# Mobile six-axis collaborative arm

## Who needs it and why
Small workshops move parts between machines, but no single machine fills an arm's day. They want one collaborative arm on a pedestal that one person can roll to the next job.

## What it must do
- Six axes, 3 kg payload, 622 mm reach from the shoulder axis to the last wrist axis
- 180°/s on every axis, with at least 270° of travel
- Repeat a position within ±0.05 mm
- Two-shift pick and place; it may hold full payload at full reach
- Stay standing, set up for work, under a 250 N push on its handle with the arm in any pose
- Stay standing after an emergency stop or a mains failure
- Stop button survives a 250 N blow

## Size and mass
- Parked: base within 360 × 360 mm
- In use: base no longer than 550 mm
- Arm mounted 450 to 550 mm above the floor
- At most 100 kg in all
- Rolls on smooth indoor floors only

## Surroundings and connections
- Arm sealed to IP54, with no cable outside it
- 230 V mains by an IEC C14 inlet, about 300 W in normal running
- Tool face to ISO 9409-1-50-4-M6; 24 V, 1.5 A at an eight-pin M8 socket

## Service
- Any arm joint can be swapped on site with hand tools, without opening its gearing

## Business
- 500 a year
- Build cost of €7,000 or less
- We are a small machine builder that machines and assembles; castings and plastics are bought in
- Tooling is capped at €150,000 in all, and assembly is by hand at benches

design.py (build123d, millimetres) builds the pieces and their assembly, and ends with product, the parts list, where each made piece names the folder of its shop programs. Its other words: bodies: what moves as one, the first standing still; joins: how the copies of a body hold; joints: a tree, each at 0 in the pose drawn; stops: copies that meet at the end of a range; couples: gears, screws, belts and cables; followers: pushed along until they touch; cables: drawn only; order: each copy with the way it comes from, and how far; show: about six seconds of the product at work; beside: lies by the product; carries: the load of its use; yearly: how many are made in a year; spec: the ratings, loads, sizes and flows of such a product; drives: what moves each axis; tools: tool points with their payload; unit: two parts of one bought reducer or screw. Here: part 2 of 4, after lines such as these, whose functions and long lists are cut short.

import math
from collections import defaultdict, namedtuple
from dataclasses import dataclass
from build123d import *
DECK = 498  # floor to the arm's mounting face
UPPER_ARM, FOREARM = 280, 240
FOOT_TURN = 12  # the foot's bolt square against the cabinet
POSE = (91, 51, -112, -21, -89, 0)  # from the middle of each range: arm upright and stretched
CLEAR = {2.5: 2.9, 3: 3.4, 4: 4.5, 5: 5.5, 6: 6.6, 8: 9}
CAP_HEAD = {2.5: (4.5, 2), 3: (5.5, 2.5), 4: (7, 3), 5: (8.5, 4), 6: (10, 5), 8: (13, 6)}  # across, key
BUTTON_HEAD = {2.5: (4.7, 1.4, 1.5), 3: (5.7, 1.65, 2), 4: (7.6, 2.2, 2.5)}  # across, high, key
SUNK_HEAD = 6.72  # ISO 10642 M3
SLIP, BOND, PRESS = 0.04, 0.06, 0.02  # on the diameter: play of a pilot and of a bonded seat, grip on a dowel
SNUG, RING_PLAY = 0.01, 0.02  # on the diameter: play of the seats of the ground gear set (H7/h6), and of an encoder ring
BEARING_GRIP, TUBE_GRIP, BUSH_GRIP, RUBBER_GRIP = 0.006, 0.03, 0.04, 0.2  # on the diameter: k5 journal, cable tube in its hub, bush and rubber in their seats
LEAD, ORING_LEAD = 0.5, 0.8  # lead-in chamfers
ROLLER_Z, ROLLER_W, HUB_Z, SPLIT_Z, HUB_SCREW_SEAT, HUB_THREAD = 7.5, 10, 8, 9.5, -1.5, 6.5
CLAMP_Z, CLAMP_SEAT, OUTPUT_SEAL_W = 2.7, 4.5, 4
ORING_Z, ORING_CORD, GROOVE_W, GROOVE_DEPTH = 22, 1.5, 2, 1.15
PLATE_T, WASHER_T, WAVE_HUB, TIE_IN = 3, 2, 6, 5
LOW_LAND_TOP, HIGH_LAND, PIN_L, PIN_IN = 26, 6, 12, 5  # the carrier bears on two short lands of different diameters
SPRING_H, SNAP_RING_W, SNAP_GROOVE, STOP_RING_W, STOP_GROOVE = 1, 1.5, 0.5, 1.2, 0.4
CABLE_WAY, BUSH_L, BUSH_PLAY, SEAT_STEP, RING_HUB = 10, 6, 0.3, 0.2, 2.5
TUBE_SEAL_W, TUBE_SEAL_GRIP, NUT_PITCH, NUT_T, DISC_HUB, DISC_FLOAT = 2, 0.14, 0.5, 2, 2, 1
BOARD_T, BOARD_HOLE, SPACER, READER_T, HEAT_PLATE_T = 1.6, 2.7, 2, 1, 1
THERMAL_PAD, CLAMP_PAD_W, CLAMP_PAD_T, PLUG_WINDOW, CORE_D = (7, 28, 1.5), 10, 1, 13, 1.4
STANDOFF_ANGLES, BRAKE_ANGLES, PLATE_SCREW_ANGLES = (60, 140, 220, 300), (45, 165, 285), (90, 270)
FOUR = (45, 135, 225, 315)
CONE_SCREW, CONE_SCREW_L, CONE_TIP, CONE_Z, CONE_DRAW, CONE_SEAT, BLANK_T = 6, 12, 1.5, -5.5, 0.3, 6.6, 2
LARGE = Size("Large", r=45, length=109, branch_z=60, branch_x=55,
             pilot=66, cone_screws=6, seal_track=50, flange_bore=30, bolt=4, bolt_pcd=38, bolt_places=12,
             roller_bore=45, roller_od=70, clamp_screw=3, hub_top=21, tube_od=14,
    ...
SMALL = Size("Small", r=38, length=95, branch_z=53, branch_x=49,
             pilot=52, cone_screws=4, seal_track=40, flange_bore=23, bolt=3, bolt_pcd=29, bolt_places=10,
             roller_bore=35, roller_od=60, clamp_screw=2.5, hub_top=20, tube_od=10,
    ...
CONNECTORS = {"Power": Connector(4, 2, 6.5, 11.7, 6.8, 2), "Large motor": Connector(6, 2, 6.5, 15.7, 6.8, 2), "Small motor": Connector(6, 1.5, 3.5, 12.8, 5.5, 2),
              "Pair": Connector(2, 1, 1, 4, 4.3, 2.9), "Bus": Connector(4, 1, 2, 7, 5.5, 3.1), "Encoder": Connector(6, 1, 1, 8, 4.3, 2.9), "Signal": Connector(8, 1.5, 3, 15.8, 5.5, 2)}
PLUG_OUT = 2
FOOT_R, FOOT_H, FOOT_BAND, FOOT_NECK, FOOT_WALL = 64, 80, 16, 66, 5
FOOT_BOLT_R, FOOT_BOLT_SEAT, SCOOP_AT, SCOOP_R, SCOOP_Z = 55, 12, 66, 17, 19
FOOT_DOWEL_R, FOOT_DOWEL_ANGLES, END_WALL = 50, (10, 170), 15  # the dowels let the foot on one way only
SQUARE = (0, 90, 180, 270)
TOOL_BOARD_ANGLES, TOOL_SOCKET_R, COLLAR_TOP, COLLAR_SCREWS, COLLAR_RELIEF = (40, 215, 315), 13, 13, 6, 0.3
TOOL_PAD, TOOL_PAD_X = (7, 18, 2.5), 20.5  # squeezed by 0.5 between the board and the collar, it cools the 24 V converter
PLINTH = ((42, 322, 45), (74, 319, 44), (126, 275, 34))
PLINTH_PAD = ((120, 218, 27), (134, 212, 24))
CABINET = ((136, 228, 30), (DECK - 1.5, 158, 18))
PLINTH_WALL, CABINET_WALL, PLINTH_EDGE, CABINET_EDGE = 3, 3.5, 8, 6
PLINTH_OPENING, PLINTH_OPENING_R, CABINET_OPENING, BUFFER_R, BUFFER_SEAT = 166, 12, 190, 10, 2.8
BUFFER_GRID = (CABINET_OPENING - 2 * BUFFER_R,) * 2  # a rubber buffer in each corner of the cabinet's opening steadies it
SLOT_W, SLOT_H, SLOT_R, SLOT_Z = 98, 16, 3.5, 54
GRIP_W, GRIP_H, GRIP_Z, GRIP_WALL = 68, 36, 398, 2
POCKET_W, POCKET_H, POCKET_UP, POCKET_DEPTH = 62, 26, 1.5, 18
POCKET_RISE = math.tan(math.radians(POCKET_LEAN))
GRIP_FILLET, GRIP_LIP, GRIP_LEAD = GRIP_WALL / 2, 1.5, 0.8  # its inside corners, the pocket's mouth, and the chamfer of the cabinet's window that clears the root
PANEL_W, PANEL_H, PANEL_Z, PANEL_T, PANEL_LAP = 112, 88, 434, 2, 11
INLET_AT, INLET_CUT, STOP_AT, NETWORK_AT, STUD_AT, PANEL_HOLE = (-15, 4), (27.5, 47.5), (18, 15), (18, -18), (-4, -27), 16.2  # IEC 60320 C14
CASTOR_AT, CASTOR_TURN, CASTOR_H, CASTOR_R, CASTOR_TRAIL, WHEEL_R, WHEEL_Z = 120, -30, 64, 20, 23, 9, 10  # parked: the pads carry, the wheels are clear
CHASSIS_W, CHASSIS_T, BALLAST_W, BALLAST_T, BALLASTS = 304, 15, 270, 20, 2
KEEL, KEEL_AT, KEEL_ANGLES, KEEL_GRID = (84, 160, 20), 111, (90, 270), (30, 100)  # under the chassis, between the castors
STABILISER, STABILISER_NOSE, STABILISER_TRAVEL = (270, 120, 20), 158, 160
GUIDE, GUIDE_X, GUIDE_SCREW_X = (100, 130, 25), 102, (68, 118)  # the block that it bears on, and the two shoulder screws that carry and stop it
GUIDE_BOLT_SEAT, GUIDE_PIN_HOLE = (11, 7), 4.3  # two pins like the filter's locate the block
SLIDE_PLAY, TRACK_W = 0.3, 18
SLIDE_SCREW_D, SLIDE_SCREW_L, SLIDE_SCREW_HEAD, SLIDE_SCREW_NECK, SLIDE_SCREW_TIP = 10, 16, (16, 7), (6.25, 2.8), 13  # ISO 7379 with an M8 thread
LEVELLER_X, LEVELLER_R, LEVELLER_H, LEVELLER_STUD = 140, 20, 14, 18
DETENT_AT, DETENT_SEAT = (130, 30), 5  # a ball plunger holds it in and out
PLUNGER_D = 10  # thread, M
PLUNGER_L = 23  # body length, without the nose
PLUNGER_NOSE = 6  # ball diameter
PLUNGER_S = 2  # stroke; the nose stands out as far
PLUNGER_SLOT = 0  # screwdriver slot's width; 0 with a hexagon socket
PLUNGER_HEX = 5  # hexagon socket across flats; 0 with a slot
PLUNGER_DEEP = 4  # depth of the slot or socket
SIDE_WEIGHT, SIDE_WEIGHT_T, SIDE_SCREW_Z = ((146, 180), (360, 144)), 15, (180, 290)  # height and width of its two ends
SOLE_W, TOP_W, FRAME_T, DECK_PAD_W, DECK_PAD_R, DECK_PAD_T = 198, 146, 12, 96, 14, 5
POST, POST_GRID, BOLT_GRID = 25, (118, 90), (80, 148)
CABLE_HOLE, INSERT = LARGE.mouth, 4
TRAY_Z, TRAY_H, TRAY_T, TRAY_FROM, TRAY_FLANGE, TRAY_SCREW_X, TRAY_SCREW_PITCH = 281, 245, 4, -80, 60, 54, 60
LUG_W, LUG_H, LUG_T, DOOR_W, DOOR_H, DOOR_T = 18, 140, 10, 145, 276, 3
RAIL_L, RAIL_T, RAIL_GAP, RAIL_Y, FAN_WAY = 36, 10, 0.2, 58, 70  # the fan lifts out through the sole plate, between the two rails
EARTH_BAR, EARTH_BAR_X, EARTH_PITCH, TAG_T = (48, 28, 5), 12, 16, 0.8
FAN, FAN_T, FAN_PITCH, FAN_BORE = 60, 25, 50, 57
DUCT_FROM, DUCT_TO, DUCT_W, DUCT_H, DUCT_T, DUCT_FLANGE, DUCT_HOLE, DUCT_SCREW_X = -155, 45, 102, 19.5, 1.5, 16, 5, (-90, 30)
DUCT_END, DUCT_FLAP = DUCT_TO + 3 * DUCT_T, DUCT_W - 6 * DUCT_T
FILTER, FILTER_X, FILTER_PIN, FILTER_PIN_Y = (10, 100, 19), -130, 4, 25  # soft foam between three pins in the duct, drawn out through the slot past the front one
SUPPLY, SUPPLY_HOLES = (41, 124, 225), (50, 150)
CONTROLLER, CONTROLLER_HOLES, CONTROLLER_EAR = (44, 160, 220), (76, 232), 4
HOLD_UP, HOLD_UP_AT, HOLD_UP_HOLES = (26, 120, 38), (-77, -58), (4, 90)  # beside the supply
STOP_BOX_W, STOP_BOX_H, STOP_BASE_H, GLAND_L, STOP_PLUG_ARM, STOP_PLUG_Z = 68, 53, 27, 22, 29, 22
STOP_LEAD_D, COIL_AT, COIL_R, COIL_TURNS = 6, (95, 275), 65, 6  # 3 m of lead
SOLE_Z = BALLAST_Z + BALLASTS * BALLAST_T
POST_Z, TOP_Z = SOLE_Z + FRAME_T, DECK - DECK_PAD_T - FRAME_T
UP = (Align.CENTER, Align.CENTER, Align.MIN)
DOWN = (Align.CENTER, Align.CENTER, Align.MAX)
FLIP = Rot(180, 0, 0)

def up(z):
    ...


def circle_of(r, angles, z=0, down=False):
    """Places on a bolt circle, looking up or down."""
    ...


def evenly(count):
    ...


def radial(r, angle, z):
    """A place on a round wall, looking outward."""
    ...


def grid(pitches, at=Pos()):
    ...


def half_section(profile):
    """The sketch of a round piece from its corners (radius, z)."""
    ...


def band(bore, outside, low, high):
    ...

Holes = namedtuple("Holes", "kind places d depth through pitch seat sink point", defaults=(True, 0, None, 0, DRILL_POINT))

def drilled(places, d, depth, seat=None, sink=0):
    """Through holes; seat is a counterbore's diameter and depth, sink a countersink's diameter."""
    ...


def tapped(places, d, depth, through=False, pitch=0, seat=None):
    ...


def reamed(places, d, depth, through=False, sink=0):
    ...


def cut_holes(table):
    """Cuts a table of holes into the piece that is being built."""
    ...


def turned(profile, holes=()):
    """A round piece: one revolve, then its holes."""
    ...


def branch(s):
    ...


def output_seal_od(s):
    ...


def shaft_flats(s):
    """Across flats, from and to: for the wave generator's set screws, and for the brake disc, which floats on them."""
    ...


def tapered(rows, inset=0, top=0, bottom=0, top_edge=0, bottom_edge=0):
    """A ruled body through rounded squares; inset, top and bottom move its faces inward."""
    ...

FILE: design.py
def plinth_body(wall=0, skirt=0):
    with BuildPart() as body:
        add(tapered(PLINTH, wall, wall, -skirt, PLINTH_EDGE - wall))
        add(tapered(PLINTH_PAD, wall, wall, 0, PLINTH_WALL + 1 - wall))
        if not wall:
            fillet(body.faces().filter_by(Axis.Z).sort_by(Axis.Z)[1].inner_wires()[0].edges(), 2)
    return body.part


def plinth_holes():
    return [drilled(grid(BUFFER_GRID, up(PLINTH_PAD[1][0])), 5, PLINTH_WALL)]


def make_plinth_cover():
    with BuildPart() as piece:
        add(plinth_body())
        add(plinth_body(PLINTH_WALL, 1), mode=Mode.SUBTRACT)
        with BuildSketch(Plane.XY.offset(SOLE_Z)):
            RectangleRounded(PLINTH_OPENING, PLINTH_OPENING, PLINTH_OPENING_R)
        extrude(amount=20, mode=Mode.SUBTRACT)
        with BuildSketch(Plane.YZ.offset(-PLINTH[0][1] / 2)):
            with Locations((0, SLOT_Z)):
                RectangleRounded(SLOT_W, SLOT_H, SLOT_R)
        extrude(amount=8, mode=Mode.SUBTRACT)
        cut_holes(plinth_holes())
    return piece.part


def cabinet_face(z, angle):
    """A place on the sloping face of the cabinet that lies at this angle from +x: z points out of it, y up along it."""
    (low, wide, _), (high, narrow, _) = CABINET
    slope = (wide - narrow) / 2 / (high - low)
    return Rot(0, 0, angle) * Location(Plane((wide / 2 - slope * (z - low), 0, z), (0, 1, 0), (1, 0, slope)))


GRIP, PANEL, DOOR = cabinet_face(GRIP_Z, 180), cabinet_face(PANEL_Z, 0), cabinet_face(TRAY_Z, 90)
STOP_SOCKET, STOP_BOX = PANEL * Pos(*STOP_AT, PANEL_T), Pos(*COIL_AT) * Pos(COIL_R, 130)
PANEL_SCREWS = (PANEL_W - PANEL_LAP + 1, PANEL_H - PANEL_LAP + 1)
DOOR_SCREWS = grid((100, DOOR_H - PANEL_LAP + 1)) + [Pos(x * (DOOR_W - PANEL_LAP) / 2, 0) for x in (-1, 1)]
WINDOWS = ((180, GRIP_Z + POCKET_UP + 1.1, POCKET_W + 0.4, POCKET_H + 2.5, 3.2), (0, PANEL_Z, PANEL_W - 2 * PANEL_LAP, PANEL_H - 2 * PANEL_LAP, 3.2),
           (90, TRAY_Z, DOOR_W - 2 * PANEL_LAP, DOOR_H - 2 * PANEL_LAP, 6.2))  # angle of the face, height, wide, high, corner
CABINET_SCREW_R = 56.5


def cabinet_body(wall=0):
    return tapered(CABINET, wall, wall, wall, CABINET_EDGE - wall, CABINET_EDGE - wall)


def cabinet_holes():
    return [drilled(circle_of(CABINET_SCREW_R, [a + FOOT_TURN for a in FOUR], CABINET[1][0]), CLEAR[3], CABINET_WALL, sink=SUNK_HEAD),
            drilled([p * up(1) for p in grid(PANEL_SCREWS, PANEL) + [DOOR * spot for spot in DOOR_SCREWS]], INSERT, CABINET_WALL + 2)]


def make_cabinet():
    with BuildPart() as piece:
        add(cabinet_body())
        add(cabinet_body(CABINET_WALL), mode=Mode.SUBTRACT)
        with BuildSketch(Plane.XY.offset(CABINET[0][0])):
            RectangleRounded(CABINET_OPENING, CABINET_OPENING, BUFFER_R)
        extrude(amount=CABINET_WALL + 1, mode=Mode.SUBTRACT)
        with BuildSketch(Plane.XY.offset(CABINET[1][0])):  # the deck pad stands through the top
            RectangleRounded(DECK_PAD_W + 1, DECK_PAD_W + 1, DECK_PAD_R + 0.5, rotation=FOOT_TURN + 45)
        extrude(amount=-CABINET_WALL - 1, mode=Mode.SUBTRACT)
        for angle, z, wide, high, corner in WINDOWS:
            with BuildSketch(Plane.YZ.rotated((0, 0, angle))):
                with Locations((0, z)):
                    RectangleRounded(wide, high, corner)
            extrude(amount=CABINET[0][1], mode=Mode.SUBTRACT)
        chamfer(piece.faces().sort_by_distance(point(GRIP, GRIP_W / 2, 0, 0))[0].inner_wires()[0].edges(), GRIP_LEAD)
        cut_holes(cabinet_holes())
    return piece.part


BARB_W, BARB, TONGUE_TIP, TONGUE_ROOT, TONGUE_GAP = 12, 0.8, CABINET_WALL + 0.3, 14.5, 1.3


def grip_cup(wall=0):
    """The leaning cup of the grip, with its draft; with a wall, the room inside it."""
    with BuildPart() as cup:
        for z, draft in ((wall, 0), (wall - POCKET_DEPTH, 1)):
            with BuildSketch(Plane.XY.offset(z)), Locations((0, POCKET_UP - z * POCKET_RISE)):
                RectangleRounded(POCKET_W - 2 * wall - draft, POCKET_H - 2 * wall - draft, 4 - wall)
        loft(ruled=True)
        fillet(cup.faces().sort_by(Axis.Z)[0].edges(), GRIP_WALL + GRIP_FILLET - wall)
    return cup.part


def along_grip(wide, top, bottom):
    """A band on the middle line of the cup's end walls, right across the grip."""
    corners = [(POCKET_UP - z * POCKET_RISE + side * wide / 2, z) for side, z in ((-1, bottom), (1, bottom), (1, top), (-1, top))]
    with BuildPart() as strip:
        with BuildSketch(Plane.YZ):
            Polygon(corners, align=None)
        extrude(amount=GRIP_W, both=True)
    return strip.part


def make_grip():
    end, tongue = POCKET_W / 2, along_grip(BARB_W, -TONGUE_TIP, -TONGUE_ROOT)
    barb = [(end - 1, -TONGUE_TIP), (end - 1, -TONGUE_ROOT), (end + BARB, -TONGUE_TIP - 1), (end + BARB, -TONGUE_TIP)]
    with BuildPart() as barbs:  # each catches behind the cabinet's wall with a square ledge
        with BuildSketch(Plane.XZ):
            for side in (-1, 1):
                Polygon([(side * x, z) for x, z in barb][::side], align=None)
        extrude(amount=GRIP_H, both=True)
        add(tongue, mode=Mode.INTERSECT)
    with BuildPart() as piece:
        with BuildSketch():
            RectangleRounded(GRIP_W, GRIP_H, 1.5)
        with BuildSketch(Plane.XY.offset(GRIP_WALL)), Locations((0, -GRIP_WALL * POCKET_RISE / 2)):
            RectangleRounded(GRIP_W - 0.7, GRIP_H - 0.7 - GRIP_WALL * POCKET_RISE, 1.5)
        loft(ruled=True)
        add(grip_cup())
        fillet(piece.faces().filter_by(Axis.Z).sort_by(Axis.Z)[-2].inner_wires()[0].edges(), GRIP_FILLET)
        add(grip_cup(GRIP_WALL), mode=Mode.SUBTRACT)
        fillet(piece.faces().sort_by(Axis.Z)[-1].inner_wires()[0].edges(), GRIP_LIP)
        add(along_grip(BARB_W + 2 * TONGUE_GAP, 0, -TONGUE_ROOT) - tongue, mode=Mode.SUBTRACT)  # a slot frees a tongue in each end wall
        add(barbs.part)
    return piece.part


def steel_plate(width, corner, thick, bore, plain_holes=(), holes=()):
    """A square plate with a hole in its middle; plain_holes are cut with it, holes are machined."""
    with BuildPart() as piece:
        with BuildSketch():
            RectangleRounded(width, width, corner)
            Circle(bore / 2, mode=Mode.SUBTRACT)
            for places, d in plain_holes:
                with Locations(*places):
                    Circle(d / 2, mode=Mode.SUBTRACT)
        extrude(amount=thick)
        cut_holes(holes)
    return piece.part


DUCT_SCREWS = [Pos(x, y * (DUCT_W / 2 + DUCT_FLANGE - 7)) for x in DUCT_SCREW_X for y in (-1, 1)]
FILTER_PINS = [Pos(FILTER_X + side * (FILTER[0] + FILTER_PIN) / 2, n * FILTER_PIN_Y) for side, n in ((1, -1), (-1, 0), (1, 1))]
KEELS = circle_of(KEEL_AT, KEEL_ANGLES)
KEEL_SCREWS = [screw for keel in KEELS for screw in grid(KEEL_GRID, keel)[:2]]
GUIDE_GRID, SLIDE_SCREWS = grid(KEEL_GRID, Pos(KEEL_AT, 0)), [Pos(x, 0) * FLIP for x in GUIDE_SCREW_X]
GUIDE_BOLTS, GUIDE_PINS = GUIDE_GRID[:2], GUIDE_GRID[2:]
SLIDE_SLOT, TRACK_DEPTH = (GUIDE_SCREW_X[0] - STABILISER_TRAVEL, GUIDE_SCREW_X[1]), STABILISER[2] - SLIDE_SCREW_L + SLIDE_PLAY


def chassis_holes():
    top = up(CHASSIS_T)
    return [tapped(grid((2 * CASTOR_AT,) * 2, top), 10, CHASSIS_T, True), tapped(grid(BOLT_GRID, top), 8, CHASSIS_T, True),
            tapped(grid((FAN_PITCH,) * 2, top) + [top * p for p in DUCT_SCREWS], 4, CHASSIS_T, True), tapped([top * p for p in GUIDE_BOLTS + KEEL_SCREWS], 6, CHASSIS_T, True),
            reamed([top * p for p in FILTER_PINS + GUIDE_PINS], FILTER_PIN - PRESS, CHASSIS_T, True)]


def keel_holes():
    """Two holes for its own screws, and two threads by which a user's dock is screwed on from below."""
    spots = grid(KEEL_GRID, up(KEEL[2]))
    return [drilled(spots[:2], CLEAR[6], KEEL[2]), tapped(spots[2:], 10, KEEL[2], True)]


def guide_holes():
    return [drilled([p * FLIP for p in GUIDE_BOLTS], CLEAR[6], GUIDE[2], GUIDE_BOLT_SEAT), drilled([p * FLIP for p in GUIDE_PINS], GUIDE_PIN_HOLE, GUIDE[2]),
            tapped(SLIDE_SCREWS, 8, SLIDE_SCREW_TIP + 3), tapped([Pos(*DETENT_AT) * FLIP], PLUNGER_D, GUIDE[2], True)]


def stabiliser_holes():
    """The foot's thread, and a seat for the detent's ball at each end of the travel."""
    top = up(STABILISER[2])
    seats = [top * Pos(*DETENT_AT) * Pos(-out, 0) for out in (0, STABILISER_TRAVEL)]
    return [tapped([top * Pos(LEVELLER_X, 0)], 10, STABILISER[2], True), Holes("drill", seats, 3, 3, False, sink=DETENT_SEAT)]


def sole_holes():
    return [tapped(grid(BUFFER_GRID, up(FRAME_T)), 4, FRAME_T, True), drilled(grid(BOLT_GRID, up(FRAME_T)), CLEAR[8], FRAME_T)]


def top_holes():
    turn = Rot(0, 0, FOOT_TURN)
    return [tapped([turn * p for p in circle_of(FOOT_BOLT_R, SQUARE, FRAME_T)], 6, FRAME_T, True), tapped([turn * p for p in circle_of(CABINET_SCREW_R, FOUR, FRAME_T)], 3, 7.5),
            reamed([turn * p for p in circle_of(FOOT_DOWEL_R, FOOT_DOWEL_ANGLES, FRAME_T)], 5 - PRESS, 6)]


def make_chassis(): return steel_plate(CHASSIS_W, 38, CHASSIS_T, FAN_BORE, holes=chassis_holes())
def make_ballast_plate(): return steel_plate(BALLAST_W, 32, BALLAST_T, 90, [(grid(BOLT_GRID), BALLAST_T)])
def make_top_plate(): return steel_plate(TOP_W, 14, FRAME_T, CABLE_HOLE, holes=top_holes())


def make_sole_plate():
    with BuildPart() as piece:
        with BuildSketch():
            RectangleRounded(SOLE_W, SOLE_W, 20)
            RectangleRounded(FAN_WAY, FAN_WAY, 8, mode=Mode.SUBTRACT)
        extrude(amount=FRAME_T)
        cut_holes(sole_holes())
    return piece.part


def make_deck_pad():
    return steel_plate(DECK_PAD_W, DECK_PAD_R, DECK_PAD_T, 2 * CABLE_HOLE, [(circle_of(FOOT_BOLT_R, FOUR), CLEAR[6]), (circle_of(FOOT_DOWEL_R, [a - 45 for a in FOOT_DOWEL_ANGLES]), 5.5)])


def make_keel():
    with BuildPart() as piece:
        with BuildSketch():
            RectangleRounded(*KEEL[:2], 20)
        extrude(amount=KEEL[2])
        cut_holes(keel_holes())
    return piece.part


def make_stabiliser_guide():
    with BuildPart() as piece:
        with BuildSketch(), Locations((GUIDE_X, 0)):
            RectangleRounded(*GUIDE[:2], 12)
        extrude(amount=GUIDE[2])
        cut_holes(guide_holes())
    return piece.part


def make_stabiliser():
    long, wide, thick = STABILISER
    with BuildPart() as piece:
        with BuildSketch(), Locations((STABILISER_NOSE - long / 2, 0)):
            RectangleRounded(long, wide, 20)
        extrude(amount=thick)
        for width, depth in ((TRACK_W, TRACK_DEPTH), (SLIDE_SCREW_D + SLIDE_PLAY, thick)):  # the track of the screws' heads, and the slot of their shoulders
            with BuildSketch(), Locations((sum(SLIDE_SLOT) / 2, 0)):
                SlotCenterToCenter(SLIDE_SLOT[1] - SLIDE_SLOT[0], width)
            extrude(amount=depth, mode=Mode.SUBTRACT)
        cut_holes(stabiliser_holes())
    return piece.part


# A side weight is screwed across each pair of posts, and braces them.
POSTS = [spot * Rot(0, 0, 180 * (spot.position.X < 0)) for spot in grid(POST_GRID)]
SIDES = [Rot(0, 0, angle) * Location(Plane.YZ.offset((POST_GRID[0] + POST) / 2)) for angle in (0, 180)]


def post_holes(): return [tapped([radial(POST / 2, 0, z - POST_Z) for z in SIDE_SCREW_Z], 6, 13)]
def side_weight_holes(): return [drilled([Pos(side * POST_GRID[1] / 2, z, SIDE_WEIGHT_T) for side in (-1, 1) for z in SIDE_SCREW_Z], CLEAR[6], SIDE_WEIGHT_T)]


def make_side_weight():
    edge = [(wide / 2, z) for z, wide in SIDE_WEIGHT]
    with BuildPart() as piece:
        with BuildSketch() as plan:
            Polygon(edge + [(-y, z) for y, z in edge[::-1]], align=None)
            fillet(plan.vertices(), 8)
        extrude(amount=SIDE_WEIGHT_T)
        cut_holes(side_weight_holes())
    return piece.part


# Supply and controller ride on a tray that slides in through the door on two rails between the posts, and is screwed to a lug on one of them.
LUG_Y = (POST_GRID[1] + POST) / 2 + LUG_T
TRAY, LUG = up(TRAY_Z) * Location(Plane.YZ), Pos(POST_GRID[0] / 2, LUG_Y - LUG_T, TRAY_Z) * Rot(-90, 0, 0)
RAIL_H = TRAY_Z - TRAY_H / 2 - RAIL_GAP - POST_Z
RAILS = [Pos((TRAY_T - RAIL_T) / 2, y, POST_Z + RAIL_H / 2) * Location(Plane.YZ) for y in (-RAIL_Y, RAIL_Y)]
HOLD_UP_SCREWS = [Pos(HOLD_UP_HOLES[0], n * HOLD_UP_HOLES[1] / 2) for n in (-1, 1)]
TRAY_BACK_SCREWS = [spot * FLIP for spot in grid(SUPPLY_HOLES) + [Pos(*HOLD_UP_AT) * screw for screw in HOLD_UP_SCREWS]]
TRAY_SCREWS = [Pos(LUG_Y + TRAY_T, n * TRAY_SCREW_PITCH, TRAY_SCREW_X) * Rot(0, 90, 0) for n in (-1, 0, 1)]
EARTH = Pos(EARTH_BAR_X, 0, TOP_Z - EARTH_BAR[1] / 2) * Location(Plane.YZ)
EARTH_POINTS = [Pos(n * EARTH_PITCH, 6 - EARTH_BAR[1] / 2, EARTH_BAR[2]) * Rot(0, 0, 90) for n in (-1, 0, 1)]


def tray_holes(): return [tapped(grid(CONTROLLER_HOLES, FLIP), 4, TRAY_T, True), drilled(TRAY_SCREWS, CLEAR[4], TRAY_T)]
def lug_holes(): return [tapped([Pos(TRAY_SCREW_X - POST_GRID[0] / 2, n * TRAY_SCREW_PITCH, LUG_T) for n in (-1, 0, 1)], 4, LUG_T, True)]
def earth_holes(): return [tapped(EARTH_POINTS, 4, EARTH_BAR[2], True)]


def flat_bar(size, holes):
    with BuildPart() as piece:
        Box(*size, align=UP)
        cut_holes(holes)
    return piece.part


def make_post(): return flat_bar((POST, POST, TOP_Z - POST_Z), post_holes())
def make_tray_lug(): return flat_bar((LUG_W, LUG_H, LUG_T), lug_holes())
def make_earth_bar(): return flat_bar(EARTH_BAR, earth_holes())


def make_tray_rail():
    with BuildPart() as piece:
        with BuildSketch() as plan:
            Rectangle(RAIL_L, RAIL_H)
            chamfer(plan.vertices().group_by(Axis.Y)[-1], 4)  # leads the tray on
        extrude(amount=RAIL_T)
    return piece.part


def make_tray():
    mid = TRAY_T / 2
    with BuildPart() as piece:
        with BuildSketch(Plane.XZ):
            with BuildLine():
                FilletPolyline((TRAY_FROM, mid), (LUG_Y + mid, mid), (LUG_Y + mid, TRAY_FLANGE), radius=TRAY_T + mid)
            trace(line_width=TRAY_T)
        extrude(amount=TRAY_H / 2, both=True)
        cut_holes([drilled(TRAY_BACK_SCREWS, CLEAR[4], TRAY_T), *tray_holes()])
    return piece.part


def make_air_duct():
    side, mid = DUCT_W / 2 - DUCT_T / 2, DUCT_T / 2
    with BuildPart() as piece:
        with BuildSketch(Plane.YZ.offset(DUCT_FROM)):
            with BuildLine():
                half = [(DUCT_W / 2 + DUCT_FLANGE, -mid), (side, -mid), (side, mid - DUCT_H)]
                FilletPolyline(half + [(-y, z) for y, z in half[::-1]], radius=DUCT_T + mid)
            trace(line_width=DUCT_T)
        extrude(amount=DUCT_TO - DUCT_FROM, dir=(1, 0, 0))
        with BuildSketch(Plane.XZ):  # a flap shuts the inner end, and keeps fingers from the fan
            with BuildLine():
                FilletPolyline((DUCT_TO, mid - DUCT_H), (DUCT_END - mid, mid - DUCT_H), (DUCT_END - mid, -DUCT_T), radius=DUCT_T + mid)
            trace(line_width=DUCT_T)
        extrude(amount=DUCT_FLAP / 2, both=True)
        cut_holes([drilled(DUCT_SCREWS, DUCT_HOLE, DUCT_T)])
    return piece.part


def make_rear_panel():
    with BuildPart() as piece:
        with BuildSketch():
            RectangleRounded(PANEL_W, PANEL_H, 4)
            with Locations(INLET_AT):
                RectangleRounded(*INLET_CUT, 1, mode=Mode.SUBTRACT)
            with Locations(STOP_AT, NETWORK_AT):
                Circle(PANEL_HOLE / 2, mode=Mode.SUBTRACT)
            with Locations(*grid(PANEL_SCREWS)):
                Circle(CLEAR[3] / 2, mode=Mode.SUBTRACT)
            with Locations(STUD_AT):
                Circle(CLEAR[4] / 2, mode=Mode.SUBTRACT)
            with GridLocations(78, 7, 2, 9):  # the warm air leaves here
                SlotOverall(10, 4, mode=Mode.SUBTRACT)
        extrude(amount=PANEL_T)
    return piece.part


def make_door():
    with BuildPart() as piece:
        with BuildSketch():
            RectangleRounded(DOOR_W, DOOR_H, 14)
            with Locations(*DOOR_SCREWS):
                Circle(1.9, mode=Mode.SUBTRACT)
        extrude(amount=DOOR_T)
    return piece.part

# ================================================================ bought: fasteners
def screw(d, length, head, key, key_depth):
    """A shank with the half section of its head, and a hexagon socket."""
    with BuildPart() as piece:
        revolve(half_section([(0, -length), (d / 2, -length, 0.12 * d), *head]), Axis.Z)
        with BuildSketch(Plane.XY.offset(head[-1][1])):
            RegularPolygon(key / 2, 6, major_radius=False)
        extrude(amount=-key_depth, mode=Mode.SUBTRACT)
    return piece.part


def make_cap_screw(d, length):
    across, key = CAP_HEAD[d]
    return screw(d, length, [(d / 2, 0), (across / 2, 0), (across / 2, d, 0.1 * d), (0, d)], key, 0.55 * d)


def make_button_screw(d, length):
    across, high, key = BUTTON_HEAD[d]
    return screw(d, length, [(d / 2, 0), (across / 2, 0), (across / 2, 0.2 * high), (0.4 * across, 0.7 * high), (0.25 * across, high), (0, high)], key, 0.6 * high)


def make_sunk_screw(length): return screw(3, length, [(1.5, 1.5 - SUNK_HEAD / 2), (SUNK_HEAD / 2, 0), (0, 0)], 2, 1.3)
def make_set_screw(): return screw(3, 4, [(1.5, 0), (0, 0)], 1.5, 1.5)
def make_insert(): return turned(band(3, INSERT, -INSERT, 0))
def make_dowel(d, length): return turned([(0, 0), (d / 2, 0, 0.1 * d), (d / 2, length, 0.1 * d), (0, length)])
def make_spacer(): return turned(band(BOARD_HOLE, 4.5, 0, SPACER))
def make_blanking_plug(): return turned([(0, -BLANK_T), ((CONE_SCREW + RUBBER_GRIP) / 2, -BLANK_T, 0.4), ((CONE_SCREW + RUBBER_GRIP) / 2, 0), (0, 0)])


def make_cone_screw():
    """ISO 4027; z = 0 is where the cone begins."""
    cone = (CONE_SCREW - CONE_TIP) / 2
    top = CONE_SCREW_L - cone
    with BuildPart() as piece:
        revolve(half_section([(0, -cone), (CONE_TIP / 2, -cone), (CONE_SCREW / 2, 0), (CONE_SCREW / 2, top, LEAD), (0, top)]), Axis.Z)
        with BuildSketch(Plane.XY.offset(top)):
            RegularPolygon(CONE_SCREW / 4, 6, major_radius=False)
        extrude(amount=-3.5, mode=Mode.SUBTRACT)
    return piece.part


def make_diamond_pin():
    """Its head is relieved toward the joint's axis and away from it: it clocks plate and housing, and leaves the centring to the pilots."""
    with BuildPart() as piece:
        revolve(half_section([(0, 0), (1.5, 0, 0.3), (1.5, PIN_L - 1.5), (0.8, PIN_L), (0, PIN_L)]), Axis.Z)
        with BuildSketch(Plane.XY.offset(PIN_IN)):
            Circle(2)
            Polygon((1.2, 0), (0, 2.2), (-1.2, 0), (0, -2.2), align=None, mode=Mode.SUBTRACT)
        extrude(amount=PIN_L - PIN_IN, mode=Mode.SUBTRACT)
    return piece.part


def make_standoff(s):
    with BuildPart() as piece:
        with BuildSketch():
            RegularPolygon(2.5, 6, major_radius=False, rotation=30)
        extrude(amount=s.standoff)
        Cylinder(1.25, 6, align=DOWN)
        with Locations(up(s.standoff)):
            Cylinder(1.25, 7, align=DOWN, mode=Mode.SUBTRACT)
    return piece.part


# ================================================================ bought: what a joint holds, drawn where it sits in the module
def make_roller_outer_ring(s):
    pitch, mid, top = (s.roller_bore + s.roller_od) / 4, ROLLER_Z + ROLLER_W / 2, ROLLER_Z + ROLLER_W
    return turned([(pitch + 0.25, ROLLER_Z), (s.roller_od / 2, ROLLER_Z, LEAD), (s.roller_od / 2, top, LEAD), (pitch + 0.25, top), (pitch + 0.25, mid + 2.7), (pitch + 2.95, mid), (pitch + 0.25, mid - 2.7)])


def make_roller_inner_ring(s):
    """The row of crossed rollers is one ridge on this ring."""
    pitch, mid, top = (s.roller_bore + s.roller_od) / 4, ROLLER_Z + ROLLER_W / 2, ROLLER_Z + ROLLER_W
    return turned([(s.roller_bore / 2, ROLLER_Z, LEAD), (pitch - 0.25, ROLLER_Z), (pitch - 0.25, mid - 2.7), (pitch + 0.2, mid - 2.7), (pitch + 2.9, mid), (pitch + 0.2, mid + 2.7),
                   (pitch - 0.25, mid + 2.7), (pitch - 0.25, top), (s.roller_bore / 2, top, LEAD)])


def ball_track(s, race):
    """The row of balls is one ridge on the inner ring."""
    return [(race, 0.3 * s.bearing_w), (race + 0.2 * s.bearing_w, 0.5 * s.bearing_w), (race, 0.7 * s.bearing_w)]


def make_bearing_inner_ring(s):
    race = s.shaft / 2 + 0.16 * (s.bearing_od - s.shaft)
    return turned([(s.shaft / 2, 0, 0.3), (race, 0), *ball_track(s, race), (race, s.bearing_w), (s.shaft / 2, s.bearing_w, 0.3)])


def make_bearing_outer_ring(s):
    race = s.shaft / 2 + 0.18 * (s.bearing_od - s.shaft)
    return turned([(race, 0), (s.bearing_od / 2, 0, 0.3), (s.bearing_od / 2, s.bearing_w, 0.3), (race, s.bearing_w), *ball_track(s, race)[::-1]])


def lip_seal(bore, outside, back, width, facing):
    """From its closed back, its lip faces the grease: up (1) or down (-1)."""
    lip, case = (bore - RUBBER_GRIP) / 2, (outside + RUBBER_GRIP) / 2
    section = [(lip + 0.6, 0), (case, 0, 0.2), (case, width, 0.3), (case - 1, width), (case - 1, 1), (lip + 1.3, 1), (lip + 1, width - 0.4), (lip, width - 0.6), (lip, width - 1.2)]
    return turned([(r, back + facing * z, *edge) for r, z, *edge in section[::facing]])


def make_output_seal(s): return lip_seal(s.seal_track, output_seal_od(s), CLAMP_Z, OUTPUT_SEAL_W, 1)
def make_shaft_seal(s): return lip_seal(s.shaft, s.seal_od, s.seal_z + s.seal_w, s.seal_w, -1)


def make_tube_seal(s):
    """In the motor shaft's nose, its lip toward the grease and on the ground cable tube at 2.2 m/s at most; a fitting sleeve leads it over the tube's tip."""
    lip, case, low, top = (s.tube_ground - BUSH_GRIP) / 2, (s.tube_od + TUBE_SEAL_GRIP) / 2 + 1, s.shaft_z, s.shaft_z + TUBE_SEAL_W
    return turned([(lip, low + 0.7), (lip, low + 0.3), (lip + 0.15, low), (lip + 0.35, low), (lip + 0.4, top - 0.7), (case - 0.3, top - 0.7), (case - 0.3, low), (case, low),
                   (case, top, 0.15), (lip + 0.2, top)])


def make_tube_bush(s):
    """Runs clear of the cable tube, and touches only if the tube is knocked."""
    bore, outside, low = (s.tube_ground + BUSH_PLAY) / 2, (s.tube_od + BUSH_GRIP) / 2 + 1, s.shaft_top - BUSH_L
    return turned([(bore, low, 0.4), (outside, low, 0.3), (outside, s.shaft_top), (bore, s.shaft_top)])


def make_grommet(s):
    bore, neck, rim = s.tube_id / 2 - 0.6, (s.tube_id + RUBBER_GRIP) / 2, s.tube_od / 2 + 0.5
    return turned([(bore, -4), (neck, -4), (neck, 0), (rim, 0), (rim, 1), (bore, 1, 0.5)])


def make_gear_o_ring(s):
    with BuildPart() as piece:
        Torus((s.entry_bore - ORING_CORD) / 2, ORING_CORD / 2)
    return piece.part


def make_wave_washer(s):
    """Lies between the brake and the loose rear bearing, and preloads both bearings."""
    rise = (SPRING_H - s.spring_t) / 2
    rims = [Edge.make_spline([Vector(r * math.cos(a), r * math.sin(a), rise * (1 + math.cos(3 * a))) for a in map(math.radians, evenly(36))], periodic=True, parameters=list(range(37)))
            for r in (0.43 * s.bearing_od, s.bearing_od / 2 - 0.3)]
    with BuildPart() as piece:
        add(Solid.extrude(Face.make_surface_from_curves(*rims), (0, 0, s.spring_t)))
    return piece.part


def make_circular_spline(s):
    """The fine teeth of the gear set are drawn as smooth faces."""
    top = s.spline_z + s.spline_w
    return turned([(0.501 * s.pitch_d, s.spline_z), (s.spline_od / 2, s.spline_z, LEAD), (s.spline_od / 2, top, 0.2), (0.501 * s.pitch_d, top)],
                  [drilled(circle_of(s.spline_pcd / 2, evenly(s.spline_screws), top), 3.5, s.spline_w)])


def make_flexspline(s):
    """The small cup is ordered with boss, bore and screw circle 1 larger than the solid-shaft type's, to pass the cable tube."""
    r, wall, low, boss, top = 0.4965 * s.pitch_d, 0.012 * s.pitch_d, s.hub_top, s.cup_boss / 2, s.spline_z + s.spline_w
    return turned([(s.cup_bore / 2, low, 0.3), (boss, low), (boss, low + wall), (r - 4 * wall, low + wall), (r - wall / 2, low + 4 * wall), (r - wall / 2, s.spline_z - wall), (r, s.spline_z), (r, top),
                   (r - 1.5 * wall, top), (r - 1.5 * wall, low + 4.5 * wall), (r - 4.5 * wall, low + 2 * wall), (boss, low + 2 * wall), (boss, low + s.cup_boss_t), (s.cup_bore / 2, low + s.cup_boss_t)],
                  [drilled(circle_of(s.cup_pcd / 2, s.cup_angles, low + s.cup_boss_t), CLEAR[s.cup_screw], s.cup_boss_t)])


def set_screw_places(s):
    return [radial(shaft_flats(s)[0][0] / 2 + 4, a, s.spline_z - WAVE_HUB / 2) for a in (0, 180)]


def make_wave_generator(s):
    bore, hub, balls, ball = (s.shaft + SNUG) / 2 - 0.5, s.shaft / 2 + 3.5, 0.41 * s.pitch_d, 0.03 * s.pitch_d
    with BuildPart() as piece:
        revolve(half_section([(bore, s.wave_z), (hub, s.wave_z), (hub, s.spline_z), (0.477 * s.pitch_d, s.spline_z, 0.3), (0.477 * s.pitch_d, s.wave_top),
                              (balls + ball, s.wave_top), (balls + ball, s.wave_top - 2), (balls - ball, s.wave_top - 2), (balls - ball, s.wave_top), (bore, s.wave_top, 0.15)]), Axis.Z)
        with Locations(up(s.spline_z - WAVE_HUB / 2) * Rot(0, 90, 0)):
            Cylinder(1.5, 2 * hub, mode=Mode.SUBTRACT)
    return piece.part


def make_circlip(s):
    with BuildPart() as piece:
        with BuildSketch(Plane.XY.offset(s.wave_z - s.clip_t)):
            with Locations((0, -0.5)):
                Circle(s.clip_groove / 2 + 1.8)
            with Locations(*circle_of(s.clip_groove / 2 + 1.8, (75, 105))):
                Circle(1.8)
                Circle(0.85, mode=Mode.SUBTRACT)
            Circle(s.clip_groove / 2, mode=Mode.SUBTRACT)
            Rectangle(1.5, s.shaft, align=(Align.CENTER, Align.MIN), mode=Mode.SUBTRACT)
        extrude(amount=s.clip_t)
    return piece.part


def open_ring(bore, width, gap, low, thick):
    with BuildPart() as piece:
        with BuildSketch(Plane.XY.offset(low)):
            Circle(bore / 2 + width)
            Circle(bore / 2, mode=Mode.SUBTRACT)
            Rectangle(gap, bore, align=(Align.CENTER, Align.MIN), mode=Mode.SUBTRACT)
        extrude(amount=thick)
    return piece.part


# Each ring of the fixed bearing lies between a shoulder and a snap ring: the rotor can move 0.3 at most, of the 0.5 under the encoder's sensors.
def make_snap_ring(s): return open_ring(s.bearing_od + 2 * (SNAP_GROOVE - SNAP_RING_W), SNAP_RING_W, 5, s.snap_z, s.clip_t)
def make_shaft_snap_ring(s): return open_ring(s.shaft - 2 * STOP_GROOVE, STOP_RING_W, 2, s.front_z - s.clip_t, s.clip_t)


def make_stator(s):
    outer, inner = s.spline_od / 2 - 2, s.stator_bore / 2 + 1.3
    with BuildPart() as piece:
        revolve(half_section(band(s.stator_bore, s.spline_od, s.stack_z, s.stack_top)), Axis.Z)
        with BuildSketch(Plane.XY.offset(s.stack_z - s.winding)):  # eighteen coils
            with PolarLocations((outer + inner) / 2, 18):
                Rectangle(outer - inner, inner / 3.2)
        extrude(amount=s.stack + 2 * s.winding)
    return piece.part


def make_rotor(s): return turned(band(s.rotor_bore, s.stator_bore - 1.2, s.stack_z - 2, s.stack_top + 2)[:3] + [(s.rotor_bore / 2, s.stack_top + 2, 0.3)])


BRAKE_EAR, BRAKE_DISC = 2, 1.6


def make_brake_body(s):
    """Coil body, armature and pressure plate, drawn released."""
    with BuildPart() as piece:
        revolve(half_section(band(s.shaft + 2, s.brake_od, s.floor, s.floor + BRAKE_EAR)), Axis.Z)
        revolve(half_section(band(s.shaft + 5, s.brake_od, s.floor + BRAKE_EAR, s.disc_z - 0.1)), Axis.Z)
        revolve(half_section(band(s.shaft + 8, s.brake_od, s.disc_z + BRAKE_DISC + 0.1, s.brake_top)), Axis.Z)
        with Locations(*circle_of(s.brake_od / 2 - 2.2, [a + 60 for a in BRAKE_ANGLES], s.disc_z - 1)):
            Cylinder(1.8, BRAKE_DISC + 2, align=UP)
        with BuildSketch(Plane.XY.offset(s.floor)):
            with Locations(*circle_of(s.standoff_r - 4, BRAKE_ANGLES)):
                SlotCenterToCenter(8, 6)
        extrude(amount=BRAKE_EAR)
        cut_holes([drilled(circle_of(s.standoff_r, BRAKE_ANGLES, s.floor + BRAKE_EAR), CLEAR[2.5], BRAKE_EAR)])
    return piece.part


def make_brake_disc(s):
    across, low = shaft_flats(s)[1][0], s.disc_z - DISC_HUB
    with BuildPart() as piece:
        revolve(half_section([(0, low), (s.shaft / 2 + 2, low), (s.shaft / 2 + 2, s.disc_z), (s.brake_od / 2 - 4.5, s.disc_z), (s.brake_od / 2 - 4.5, s.disc_z + BRAKE_DISC), (0, s.disc_z + BRAKE_DISC)]), Axis.Z)
        with BuildSketch(Plane.XY.offset(low)):
            Circle(s.shaft / 2 - 0.05)
            Rectangle(across + 0.1, s.shaft, mode=Mode.INTERSECT)
        extrude(amount=6, mode=Mode.SUBTRACT)
    return piece.part


def puller_places(s):
    return circle_of(s.shaft / 2 + 1.5, evenly(3), s.shaft_top)


def make_motor_encoder_ring(s):
    """Bonded on a ground seat with a compound of medium strength; a puller in the hub's three threads breaks that with 1.5 kN."""
    bore, hub, low, web, track = (s.shaft_seat + RING_PLAY) / 2, s.shaft / 2 + 3.5, s.shaft_top - RING_HUB, s.brake_top + 0.5, s.shaft / 2 + 5
    return turned([(bore, low, 0.1), (hub, low), (hub, web), (track + 4, web), (track + 4, s.track_z), (track, s.track_z), (track, s.shaft_top), (bore, s.shaft_top)],
                  [tapped(puller_places(s), 2.5, RING_HUB, True)])


def make_output_encoder_ring(s):
    """A nut clamps it on the cable tube's shoulder; without the nut it lifts off by its hub."""
    bore, rim = (s.tube_seat + RING_PLAY) / 2, s.shaft / 2 + 4
    return turned([(bore, s.ring_z), (rim, s.ring_z), (rim, s.track_z), (bore + 2, s.track_z), (bore + 2, s.nut_z), (bore, s.nut_z)])


def make_encoder_nut(s): return make_nut(s.tube_seat, s.tube_seat + 2, NUT_T)


def make_encoder_reader(s):
    with BuildPart() as piece:
        with BuildSketch(Plane.XY.offset(s.reader_z)):
            Circle(s.shaft / 2 + 10)
            with Locations(*circle_of(s.standoff_r - 7, STANDOFF_ANGLES)):
                SlotCenterToCenter(14, 6)
            Circle(s.tube_od / 2 + 2.5, mode=Mode.SUBTRACT)
            with Locations(*circle_of(s.standoff_r, STANDOFF_ANGLES)):
                Circle(BOARD_HOLE / 2, mode=Mode.SUBTRACT)
        extrude(amount=READER_T)
        with Locations(*circle_of(s.shaft / 2 + 2, (90, 270), s.reader_z), *circle_of(s.shaft / 2 + 7, (90, 270), s.reader_z)):  # two opposed sensors a track cancel its run-out
            Box(3, 4, 1, align=DOWN)
    return piece.part


def pad(size):
    with BuildPart() as piece:
        Box(*size, align=DOWN)
    return piece.part


def make_thermal_pad(): return pad(THERMAL_PAD)
def make_tool_thermal_pad(): return pad(TOOL_PAD)
def make_clamp_pad(s): return pad((CLAMP_PAD_W, s.clamp_pad, CLAMP_PAD_T))


def make_socket(kind):
    c = CONNECTORS[kind]
    with BuildPart() as piece:
        Box(c.deep, c.wide, c.high, align=(Align.MIN, Align.CENTER, Align.MIN))
        with Locations(up(c.high / 2)):
            Box(1.2 * c.deep, c.wide - 1.6, c.high - 0.8, mode=Mode.SUBTRACT)
        with Locations((0, c.wide / 2 - 0.8, c.high / 2 + 0.3)):  # keyway
            Box(1.2 * c.deep, 0.8, 0.5, mode=Mode.SUBTRACT)
    return piece.part


def make_plug(kind):
    c = CONNECTORS[kind]
    with BuildPart() as piece:
        with Locations(up(c.high / 2)):
            Box(PLUG_OUT, c.wide, c.high - 0.2, align=(Align.MAX, Align.CENTER, Align.CENTER))
            Box(0.6 * c.deep, c.wide - 1.6 + 2 * PRESS, c.high - 0.8 + 2 * PRESS, align=(Align.MIN, Align.CENTER, Align.CENTER))
        with Locations((0, c.wide / 2 - 0.8, c.high / 2 + 0.3)):  # key
            Box(0.6 * c.deep, 0.8, 0.5, align=(Align.MIN, Align.CENTER, Align.CENTER))
    return piece.part


# ================================================================ bought: tool end and pedestal
BUTTON_STROKE, STOP_STROKE = 1, 5


def make_tool_button(): return turned([(0, -14), (5, -14), (5, -9), (6, -9), (6, 0), (7, 0), (7, 1.5, 0.6), (4.45, 1.5, 0.2), (4.45, -5 - BUTTON_STROKE), (0, -5 - BUTTON_STROKE)])
def make_tool_button_cap(): return turned([(0, -5), (4.4, -5), (4.4, 1.8, 0.3), (0, 1.8)])


def round_socket(thread, flange, mouth, pins):
    with BuildPart() as piece:
        revolve(half_section([(0, -12), (thread / 2, -12), (thread / 2, 0), (flange / 2, 0), (flange / 2, 2, 0.4), (mouth / 2, 2), (mouth / 2, -5), (mouth / 2 - 1.2, -5), (mouth / 2 - 1.2, 1), (0, 1)]), Axis.Z)
        with Locations(*circle_of(mouth / 4 - 0.2, evenly(pins), 1)):
            Cylinder(0.35, 4, align=DOWN, mode=Mode.SUBTRACT)
    return piece.part


def make_tool_socket(): return round_socket(10, 13, 8, 8)
def make_network_socket(): return round_socket(16, 20, 12, 4)
def make_stop_socket(): return round_socket(16, 20, 12, 8)


def make_stop_plug():
    with BuildPart() as piece:
        revolve(half_section([(0, 1.2), (4.9, 1.2), (4.9, -4.5), (6, -4.5), (6, 2), (8, 2, 0.5), (8, 12, 0.5), (7, 12), (7, STOP_PLUG_Z + 7, 2), (0, STOP_PLUG_Z + 7)]), Axis.Z)
        with Locations(radial(0, 0, STOP_PLUG_Z)):
            Cylinder(4.8, STOP_PLUG_ARM, align=UP)
    return piece.part


def make_stop_box():
    with BuildPart() as piece:
        with BuildSketch():
            RectangleRounded(STOP_BOX_W, STOP_BOX_W, 5)
        extrude(amount=STOP_BASE_H)
        with Locations(radial(STOP_BOX_W / 2, 270, STOP_BASE_H / 2)):  # cable gland
            Cone(12, 9, GLAND_L, align=UP)
        with Locations(radial(STOP_BOX_W / 2, 90, STOP_BASE_H / 2)):  # plugged entry for a guard or a pendant
            Cylinder(12, 3, align=UP)
    return piece.part


def make_stop_button():
    with BuildPart() as piece:
        with BuildSketch():
            RectangleRounded(STOP_BOX_W, STOP_BOX_W, 5)
        extrude(amount=STOP_BASE_H - STOP_BOX_H)
        fillet(piece.edges().group_by(Axis.Z)[-1], 2)
        revolve(half_section([(0, 0), (15, 0), (15, 11, 1), (9.05, 11), (9.05, 6 - STOP_STROKE), (0, 6 - STOP_STROKE)]), Axis.Z)
    return piece.part


def make_stop_mushroom(): return turned([(0, 6), (9, 6), (9, 20), (20, 20, 1), (20, 31), (14, 38), (0, 39)])


def make_nut(d, across, high):
    with BuildPart() as piece:
        with BuildSketch():
            RegularPolygon(across / 2, 6, major_radius=False)
            Circle(d / 2, mode=Mode.SUBTRACT)
        extrude(amount=high)
    return piece.part


def make_mains_inlet():
    with BuildPart() as piece:
        Box(31, 51.5, 3, align=UP)
        with BuildSketch():
            RectangleRounded(INLET_CUT[0] - 0.3, INLET_CUT[1] - 0.3, 2)
        extrude(amount=-24)
        with BuildSketch(Plane.XZ):  # snaps
            Polygon((-12, -10), (12, -10), (INLET_CUT[0] / 2 + 0.5, -PANEL_T), (-INLET_CUT[0] / 2 - 0.5, -PANEL_T), align=None)
        extrude(amount=4, both=True)
        with Locations((0, -13.5, 3)):
            Box(24, 16, 16, align=DOWN, mode=Mode.SUBTRACT)
        with Locations((-7, -15, -13), (7, -15, -13), (0, -11, -13)):
            Box(2, 4, 14, align=UP)
        with Locations((0, 14, 3)):  # rocker
            Box(20, 13, 3, align=UP)
        with Locations((0, 0.5, 3)):  # fuse drawer
            Box(23, 8, 0.6, align=UP)
    return piece.part


def make_power_supply():
    thick, wide, high = SUPPLY
    with BuildPart() as piece:
        Box(wide, high, thick, align=UP)
        with Locations((0, high / 2, 14)):
            Box(wide, 34, thick, align=UP, mode=Mode.SUBTRACT)
        with Locations((0, high / 2 - 9, 14)), GridLocations(9.5, 0, 9, 1):  # terminals
            Box(8, 12, 10, align=UP)
        with Locations((0, -55, thick)):  # fan
            Cylinder(28, 2, mode=Mode.SUBTRACT)
        with Locations((0, 30, thick)), GridLocations(10, 0, 9, 1):
            Box(4, 80, 2, mode=Mode.SUBTRACT)
        with Locations(*grid(SUPPLY_HOLES)):
            Cylinder(2, 5, align=UP, mode=Mode.SUBTRACT)
    return piece.part


def make_controller():
    thick, wide, high = CONTROLLER
    with BuildPart() as piece:
        with Locations(up(CONTROLLER_EAR)):
            Box(wide, high, thick - CONTROLLER_EAR, align=UP)
        fillet(piece.edges().filter_by(Axis.Y), 3)
        with GridLocations(0, high, 1, 2):
            Box(90, TRAY_H - high, CONTROLLER_EAR, align=UP)
        with Locations((0, -10, thick)), GridLocations(10, 0, 13, 1):  # cooling fins
            Box(5, 170, 8, mode=Mode.SUBTRACT)
        with Locations((0, high / 2 + 3, 24)), GridLocations(10, 0, 6, 1):  # sockets
            Box(8, 6, 12)
        cut_holes([drilled(grid(CONTROLLER_HOLES, up(CONTROLLER_EAR)), CLEAR[4], CONTROLLER_EAR)])
    return piece.part


def make_capacitor_module():
    wide, high, thick = HOLD_UP
    with BuildPart() as piece:
        Box(*HOLD_UP, align=UP)
        with Locations((wide / 4, high / 2 + 4, thick / 2)):  # terminals
            Box(10, 8, 16)
        with Locations(*HOLD_UP_SCREWS):
            Cylinder(2, 5, align=UP, mode=Mode.SUBTRACT)
    return piece.part


def make_air_filter(): return pad(FILTER)


def make_fan():
    with BuildPart() as piece:
        with BuildSketch():
            RectangleRounded(FAN, FAN, 4)
            Circle(FAN_BORE / 2, mode=Mode.SUBTRACT)
        extrude(amount=FAN_T)
        with Locations(*circle_of(22, evenly(3), FAN_T)):  # struts
            Box(15, 3, 3, align=DOWN)
        revolve(half_section([(0, 4), (12, 4), (12, FAN_T - 3), (15.5, FAN_T - 3), (15.5, FAN_T), (0, FAN_T)]), Axis.Z)
        cut_holes([drilled(grid((FAN_PITCH,) * 2, up(FAN_T)), 4.3, FAN_T)])
    return piece.part


def make_fan_impeller():
    with BuildPart() as piece:
        with Locations(*[p * Rot(40, 0, 0) for p in circle_of(20, evenly(7), 11)]):
            Box(14, 16, 1)
        revolve(half_section([(0, 2), (15.5, 2), (15.5, FAN_T - 4), (12.05, FAN_T - 4), (12.05, 3.95), (0, 3.95)]), Axis.Z)
    return piece.part


def make_cable_clamp():
    """A slit rubber sleeve that grips the harness where it leaves the pedestal, and seals it where it enters the arm."""
    return turned([(2.2, -8, 1), (CABLE_HOLE / 2 + 0.2, -8, 1), (CABLE_HOLE / 2 + 0.2, 0), (CABLE_HOLE / 2 + 3, 0), (CABLE_HOLE / 2 + 3, 3, 1), (2.2, 3, 1)])


def make_buffer():  # its moulded-in washer is drawn as part of it
    return turned([(2.15, 0), (BUFFER_R, 0), (BUFFER_R - 1.5, 10, 1), (4.5, 10), (4.5, BUFFER_SEAT), (2.15, BUFFER_SEAT)])


def make_draught_strip():
    """Shuts the gap under the cabinet, so that the fan's air rises past the supply."""
    with BuildPart() as piece:
        with BuildSketch():
            RectangleRounded(CABINET_OPENING + 14, CABINET_OPENING + 14, 20)
            RectangleRounded(CABINET_OPENING + 6, CABINET_OPENING + 6, 16, mode=Mode.SUBTRACT)
        extrude(amount=3)
    return piece.part


def make_earth_tag():
    with BuildPart() as piece:
        Cylinder(4, TAG_T, align=UP)
        with Locations((-7, 0)):
            Box(10, 4, TAG_T, align=UP)
        with Locations((-10, 0)):
            Box(6, 4, 3.5, align=UP)
        Hole(2.15)
    return piece.part


SWIVEL_Z, STEM_L, THUMB_Z, THUMB_T, PAD_LIFT, FORK_R, DOME_Z, DOME_R = 54, 14, 22, 8, 7.5, 6, 6.5, 10


def make_castor_stem():
    return turned([(0, SWIVEL_Z - 8), (12, SWIVEL_Z - 8), (12, SWIVEL_Z - 4), (8, SWIVEL_Z - 4), (8, SWIVEL_Z), (18, SWIVEL_Z), (18, CASTOR_H, 1), (5, CASTOR_H), (5, CASTOR_H + STEM_L, 1), (0, CASTOR_H + STEM_L)])


def make_castor_body():
    with BuildPart() as piece:
        revolve(half_section([(0, DOME_Z), (CASTOR_R, DOME_Z), (CASTOR_R, SWIVEL_Z - 0.05, 1), (0, SWIVEL_Z - 0.05)]), Axis.Z)
        fillet(piece.faces().sort_by(Axis.Z)[0].edges(), DOME_R)
        with BuildSketch(Plane.XZ.offset(7.2), Plane.XZ.offset(-11.2)):  # the two cheeks of the fork
            with BuildLine():
                Polyline((CASTOR_TRAIL - FORK_R, WHEEL_Z), (12, 14), (8, 14), (8, 46), (14, 46))
                ThreePointArc((14, 46), (24, 30), (CASTOR_TRAIL + FORK_R, WHEEL_Z))
                ThreePointArc((CASTOR_TRAIL + FORK_R, WHEEL_Z), (CASTOR_TRAIL, WHEEL_Z - FORK_R), (CASTOR_TRAIL - FORK_R, WHEEL_Z))
            make_face()
        extrude(amount=4)
        with Locations(Pos(CASTOR_TRAIL, 0, WHEEL_Z) * Rot(90, 0, 0)):
            Cylinder(WHEEL_R + 1, 14.4, mode=Mode.SUBTRACT)
            Cylinder(2.5, 24)
        for side in (Plane.XZ, Plane.XZ.rotated((0, 0, 180))):  # bevelled windows of the thumb wheel
            for out, flare in ((0, 0), (CASTOR_R - 4, 0), (CASTOR_R + 1, 5)):
                with BuildSketch(side.offset(out)), Locations((0, THUMB_Z + THUMB_T / 2)):
                    RectangleRounded(24 + flare / 2, THUMB_T + 2 + flare, 1.5 + flare / 2)
            loft(ruled=True, mode=Mode.SUBTRACT)
        revolve(half_section([(0, 9), (14, 9), (14, 7 + PAD_LIFT), (5, 7 + PAD_LIFT), (5, THUMB_Z - 1.5), (17, THUMB_Z - 1.5), (17, THUMB_Z + THUMB_T + PAD_LIFT),
                              (0, THUMB_Z + THUMB_T + PAD_LIFT)]), Axis.Z, mode=Mode.SUBTRACT)
        revolve(half_section([(0, SWIVEL_Z - 8.05), (12.05, SWIVEL_Z - 8.05), (12.05, SWIVEL_Z - 3.95), (8.05, SWIVEL_Z - 3.95), (8.05, SWIVEL_Z), (0, SWIVEL_Z)]), Axis.Z, mode=Mode.SUBTRACT)
    return piece.part


def make_castor_wheel(): return turned([(2.55, -7), (WHEEL_R, -7, 1), (WHEEL_R, 7, 1), (2.55, 7)])


def make_castor_pad():
    with BuildPart() as piece:
        revolve(half_section([(0, 0), (11, 0), (13, 3), (13.5, 6.5), (5, 6.5), (5, THUMB_Z), (16.5, THUMB_Z), (16.5, THUMB_Z + THUMB_T), (0, THUMB_Z + THUMB_T)]), Axis.Z)
        with Locations(*circle_of(17.5, evenly(8), THUMB_Z)):
            Cylinder(4, THUMB_T, align=UP, mode=Mode.SUBTRACT)
    return piece.part


def make_shoulder_screw():
    r, (head, high), (neck, neck_l) = SLIDE_SCREW_D / 2, SLIDE_SCREW_HEAD, SLIDE_SCREW_NECK
    return screw(8, SLIDE_SCREW_TIP, [(4, -neck_l), (neck / 2, -neck_l), (neck / 2, 0), (r, 0), (r, SLIDE_SCREW_L), (head / 2, SLIDE_SCREW_L),
                                      (head / 2, SLIDE_SCREW_L + high, 0.6), (0, SLIDE_SCREW_L + high)], 5, 4.2)


def make_levelling_foot():  # its moulded-in stud is drawn as part of it
    with BuildPart() as piece:
        revolve(half_section([(0, 0), (LEVELLER_R, 0, 0.6), (LEVELLER_R, 6, 1.5), (5, 6), (5, LEVELLER_H + LEVELLER_STUD, 1), (0, LEVELLER_H + LEVELLER_STUD)]), Axis.Z)
        with BuildSketch():
            RegularPolygon(17 / 2, 6, major_radius=False)
        extrude(amount=LEVELLER_H)
    return piece.part


def make_plunger_body():
    r = PLUNGER_NOSE / 2
    lip = 0.12 * r
    mouth = math.sqrt(r * r - max(0, r - PLUNGER_S - lip) ** 2) + 0.02
    with BuildPart() as body:
        with Locations((0, 0, -PLUNGER_L / 2)):
            Cylinder(PLUNGER_D / 2, PLUNGER_L)
        chamfer(body.edges().filter_by(GeomType.CIRCLE), 0.08 * PLUNGER_D)
        with Locations((0, 0, -lip / 2)):
            Cylinder(mouth, lip, mode=Mode.SUBTRACT)  # rolled in, keeps the ball
        with Locations((0, 0, -lip - 0.3 * PLUNGER_L)):
            Cylinder(r + 0.05, 0.6 * PLUNGER_L, mode=Mode.SUBTRACT)  # room for the spring
        if PLUNGER_SLOT:
            with Locations((0, 0, PLUNGER_DEEP / 2 - PLUNGER_L)):
                Box(2 * PLUNGER_D, PLUNGER_SLOT, PLUNGER_DEEP, mode=Mode.SUBTRACT)
        else:
            with BuildSketch(Plane.XY.offset(-PLUNGER_L)):
                RegularPolygon(PLUNGER_HEX / 2, 6, major_radius=False)
            extrude(amount=PLUNGER_DEEP, mode=Mode.SUBTRACT)
    return body.part


def make_plunger_ball():
    with BuildPart() as ball:
        with Locations((0, 0, PLUNGER_S - PLUNGER_NOSE / 2)):
            Sphere(PLUNGER_NOSE / 2)
    return ball.part


# ================================================================ the chain of links
# Each joint has two frames on its axis at the seam: its housing's (CASE) and its output's (OUT).
def spin(k):
    return Rot(0, 0, POSE[k])


FOOT = up(DECK) * Rot(0, 0, FOOT_TURN)
OUT_1 = FOOT * up(FOOT_H)
CASE_1 = OUT_1 * spin(0)
OUT_2 = CASE_1 * branch(LARGE)
CASE_2 = OUT_2 * spin(1)
CASE_3 = CASE_2 * Pos(UPPER_ARM, 0, 0) * Rot(0, 0, 180)
OUT_3 = CASE_3 * Rot(0, 0, 180) * spin(2)
ELBOW = OUT_3 * FLIP
CASE_4 = ELBOW * Pos(FOREARM, 0, LARGE.branch_x - SMALL.branch_z) * Rot(0, 0, 180)
OUT_4 = CASE_4 * spin(3)
CASE_5 = OUT_4 * branch(SMALL).inverse()
OUT_5 = CASE_5 * spin(4)
CASE_6 = OUT_5 * branch(SMALL).inverse()
OUT_6 = CASE_6 * Rot(0, 0, 180) * spin(5)
TOOL = OUT_6 * FLIP
TOOL_BOARD = TOOL * up(COLLAR_TOP + SPACER)
CASES, OUTS = (CASE_1, CASE_2, CASE_3, CASE_4, CASE_5, CASE_6), (OUT_1, OUT_2, OUT_3, OUT_4, OUT_5, OUT_6)
LINKS = ("pedestal", "shoulder link", "upper arm", "forearm", "wrist 1 link", "wrist 2 link", "tool end")
CASE_LINKS = [LINKS[k] for k in (1, 2, 2, 3, 4, 5)]
OUT_LINKS = [LINKS[k] for k in (0, 1, 3, 4, 5, 6)]
CASTORS = [p * Rot(0, 0, CASTOR_TURN) for p in grid((2 * CASTOR_AT,) * 2)]

# ================================================================ every copy with its place, body, joins and step of assembly
places, bodies, joins = defaultdict(list), defaultdict(list, {LINKS[0]: []}), []


def point(frame, *xyz):
    return list((frame * Pos(*xyz)).position)


def heading(frame, *xyz):
    return list(((frame * Pos(*xyz)).position - frame.position).normalized())


def fit(piece, body, frame, spots=(Pos(),)):
    """Places copies of a piece on a body, and gives their names."""
    names = [f"{piece}-{len(places[piece]) + k + 1}" for k in range(len(spots))]
    places[piece] += [frame * spot for spot in spots]
    bodies[body] += names
    return names


def put(copies, frame, travel, join=None, to=None):
    """A step: the copies come along the frame's z, from below if the travel is negative."""
    joins.extend([copy, to[0], join] for copy in copies if join)
    return {"put": copies, "from": heading(frame, 0, 0, travel), "travel": abs(travel)}


def group(name, steps, frame, travel):
    return [{"group": name, "steps": steps}, put(["@" + name], frame, travel)]


def each_own_way(piece, body, frame, spots, travel):
    return [put(fit(piece, body, frame, [spot]), frame * spot, travel) for spot in spots]


def board_with_plugs(name, piece, body, frame, mouths, pads=()):
    """The steps of a board that comes with its sockets soldered on and its pads stuck under it, and those of its plugs."""
    board = fit(piece, body, frame)
    soldered, plugs = [], {}
    for use, (kind, mouth) in mouths.items():
        soldered += fit(f"{kind} socket", body, frame * mouth)
        joins.append([*fit(f"{kind} plug", body, frame * mouth), soldered[-1], "press"])  # it latches or grips in its socket and unplugs by hand
        back = [v * (0.6 * CONNECTORS[kind].deep + 0.3) for v in heading(frame * mouth, -1, 0, 0)]
        plugs[use] = {"put": joins[-1][:1], "path": [back, [20 * v for v in heading(frame, 0, 0, 1)]]}
    stuck = [put([copy], frame, -10, "glue", board) for copy in pads]
    return group(f"{name} board", [put(board, frame, 10), put(soldered, frame, 10, "solder", board), *stuck], frame, 20), plugs
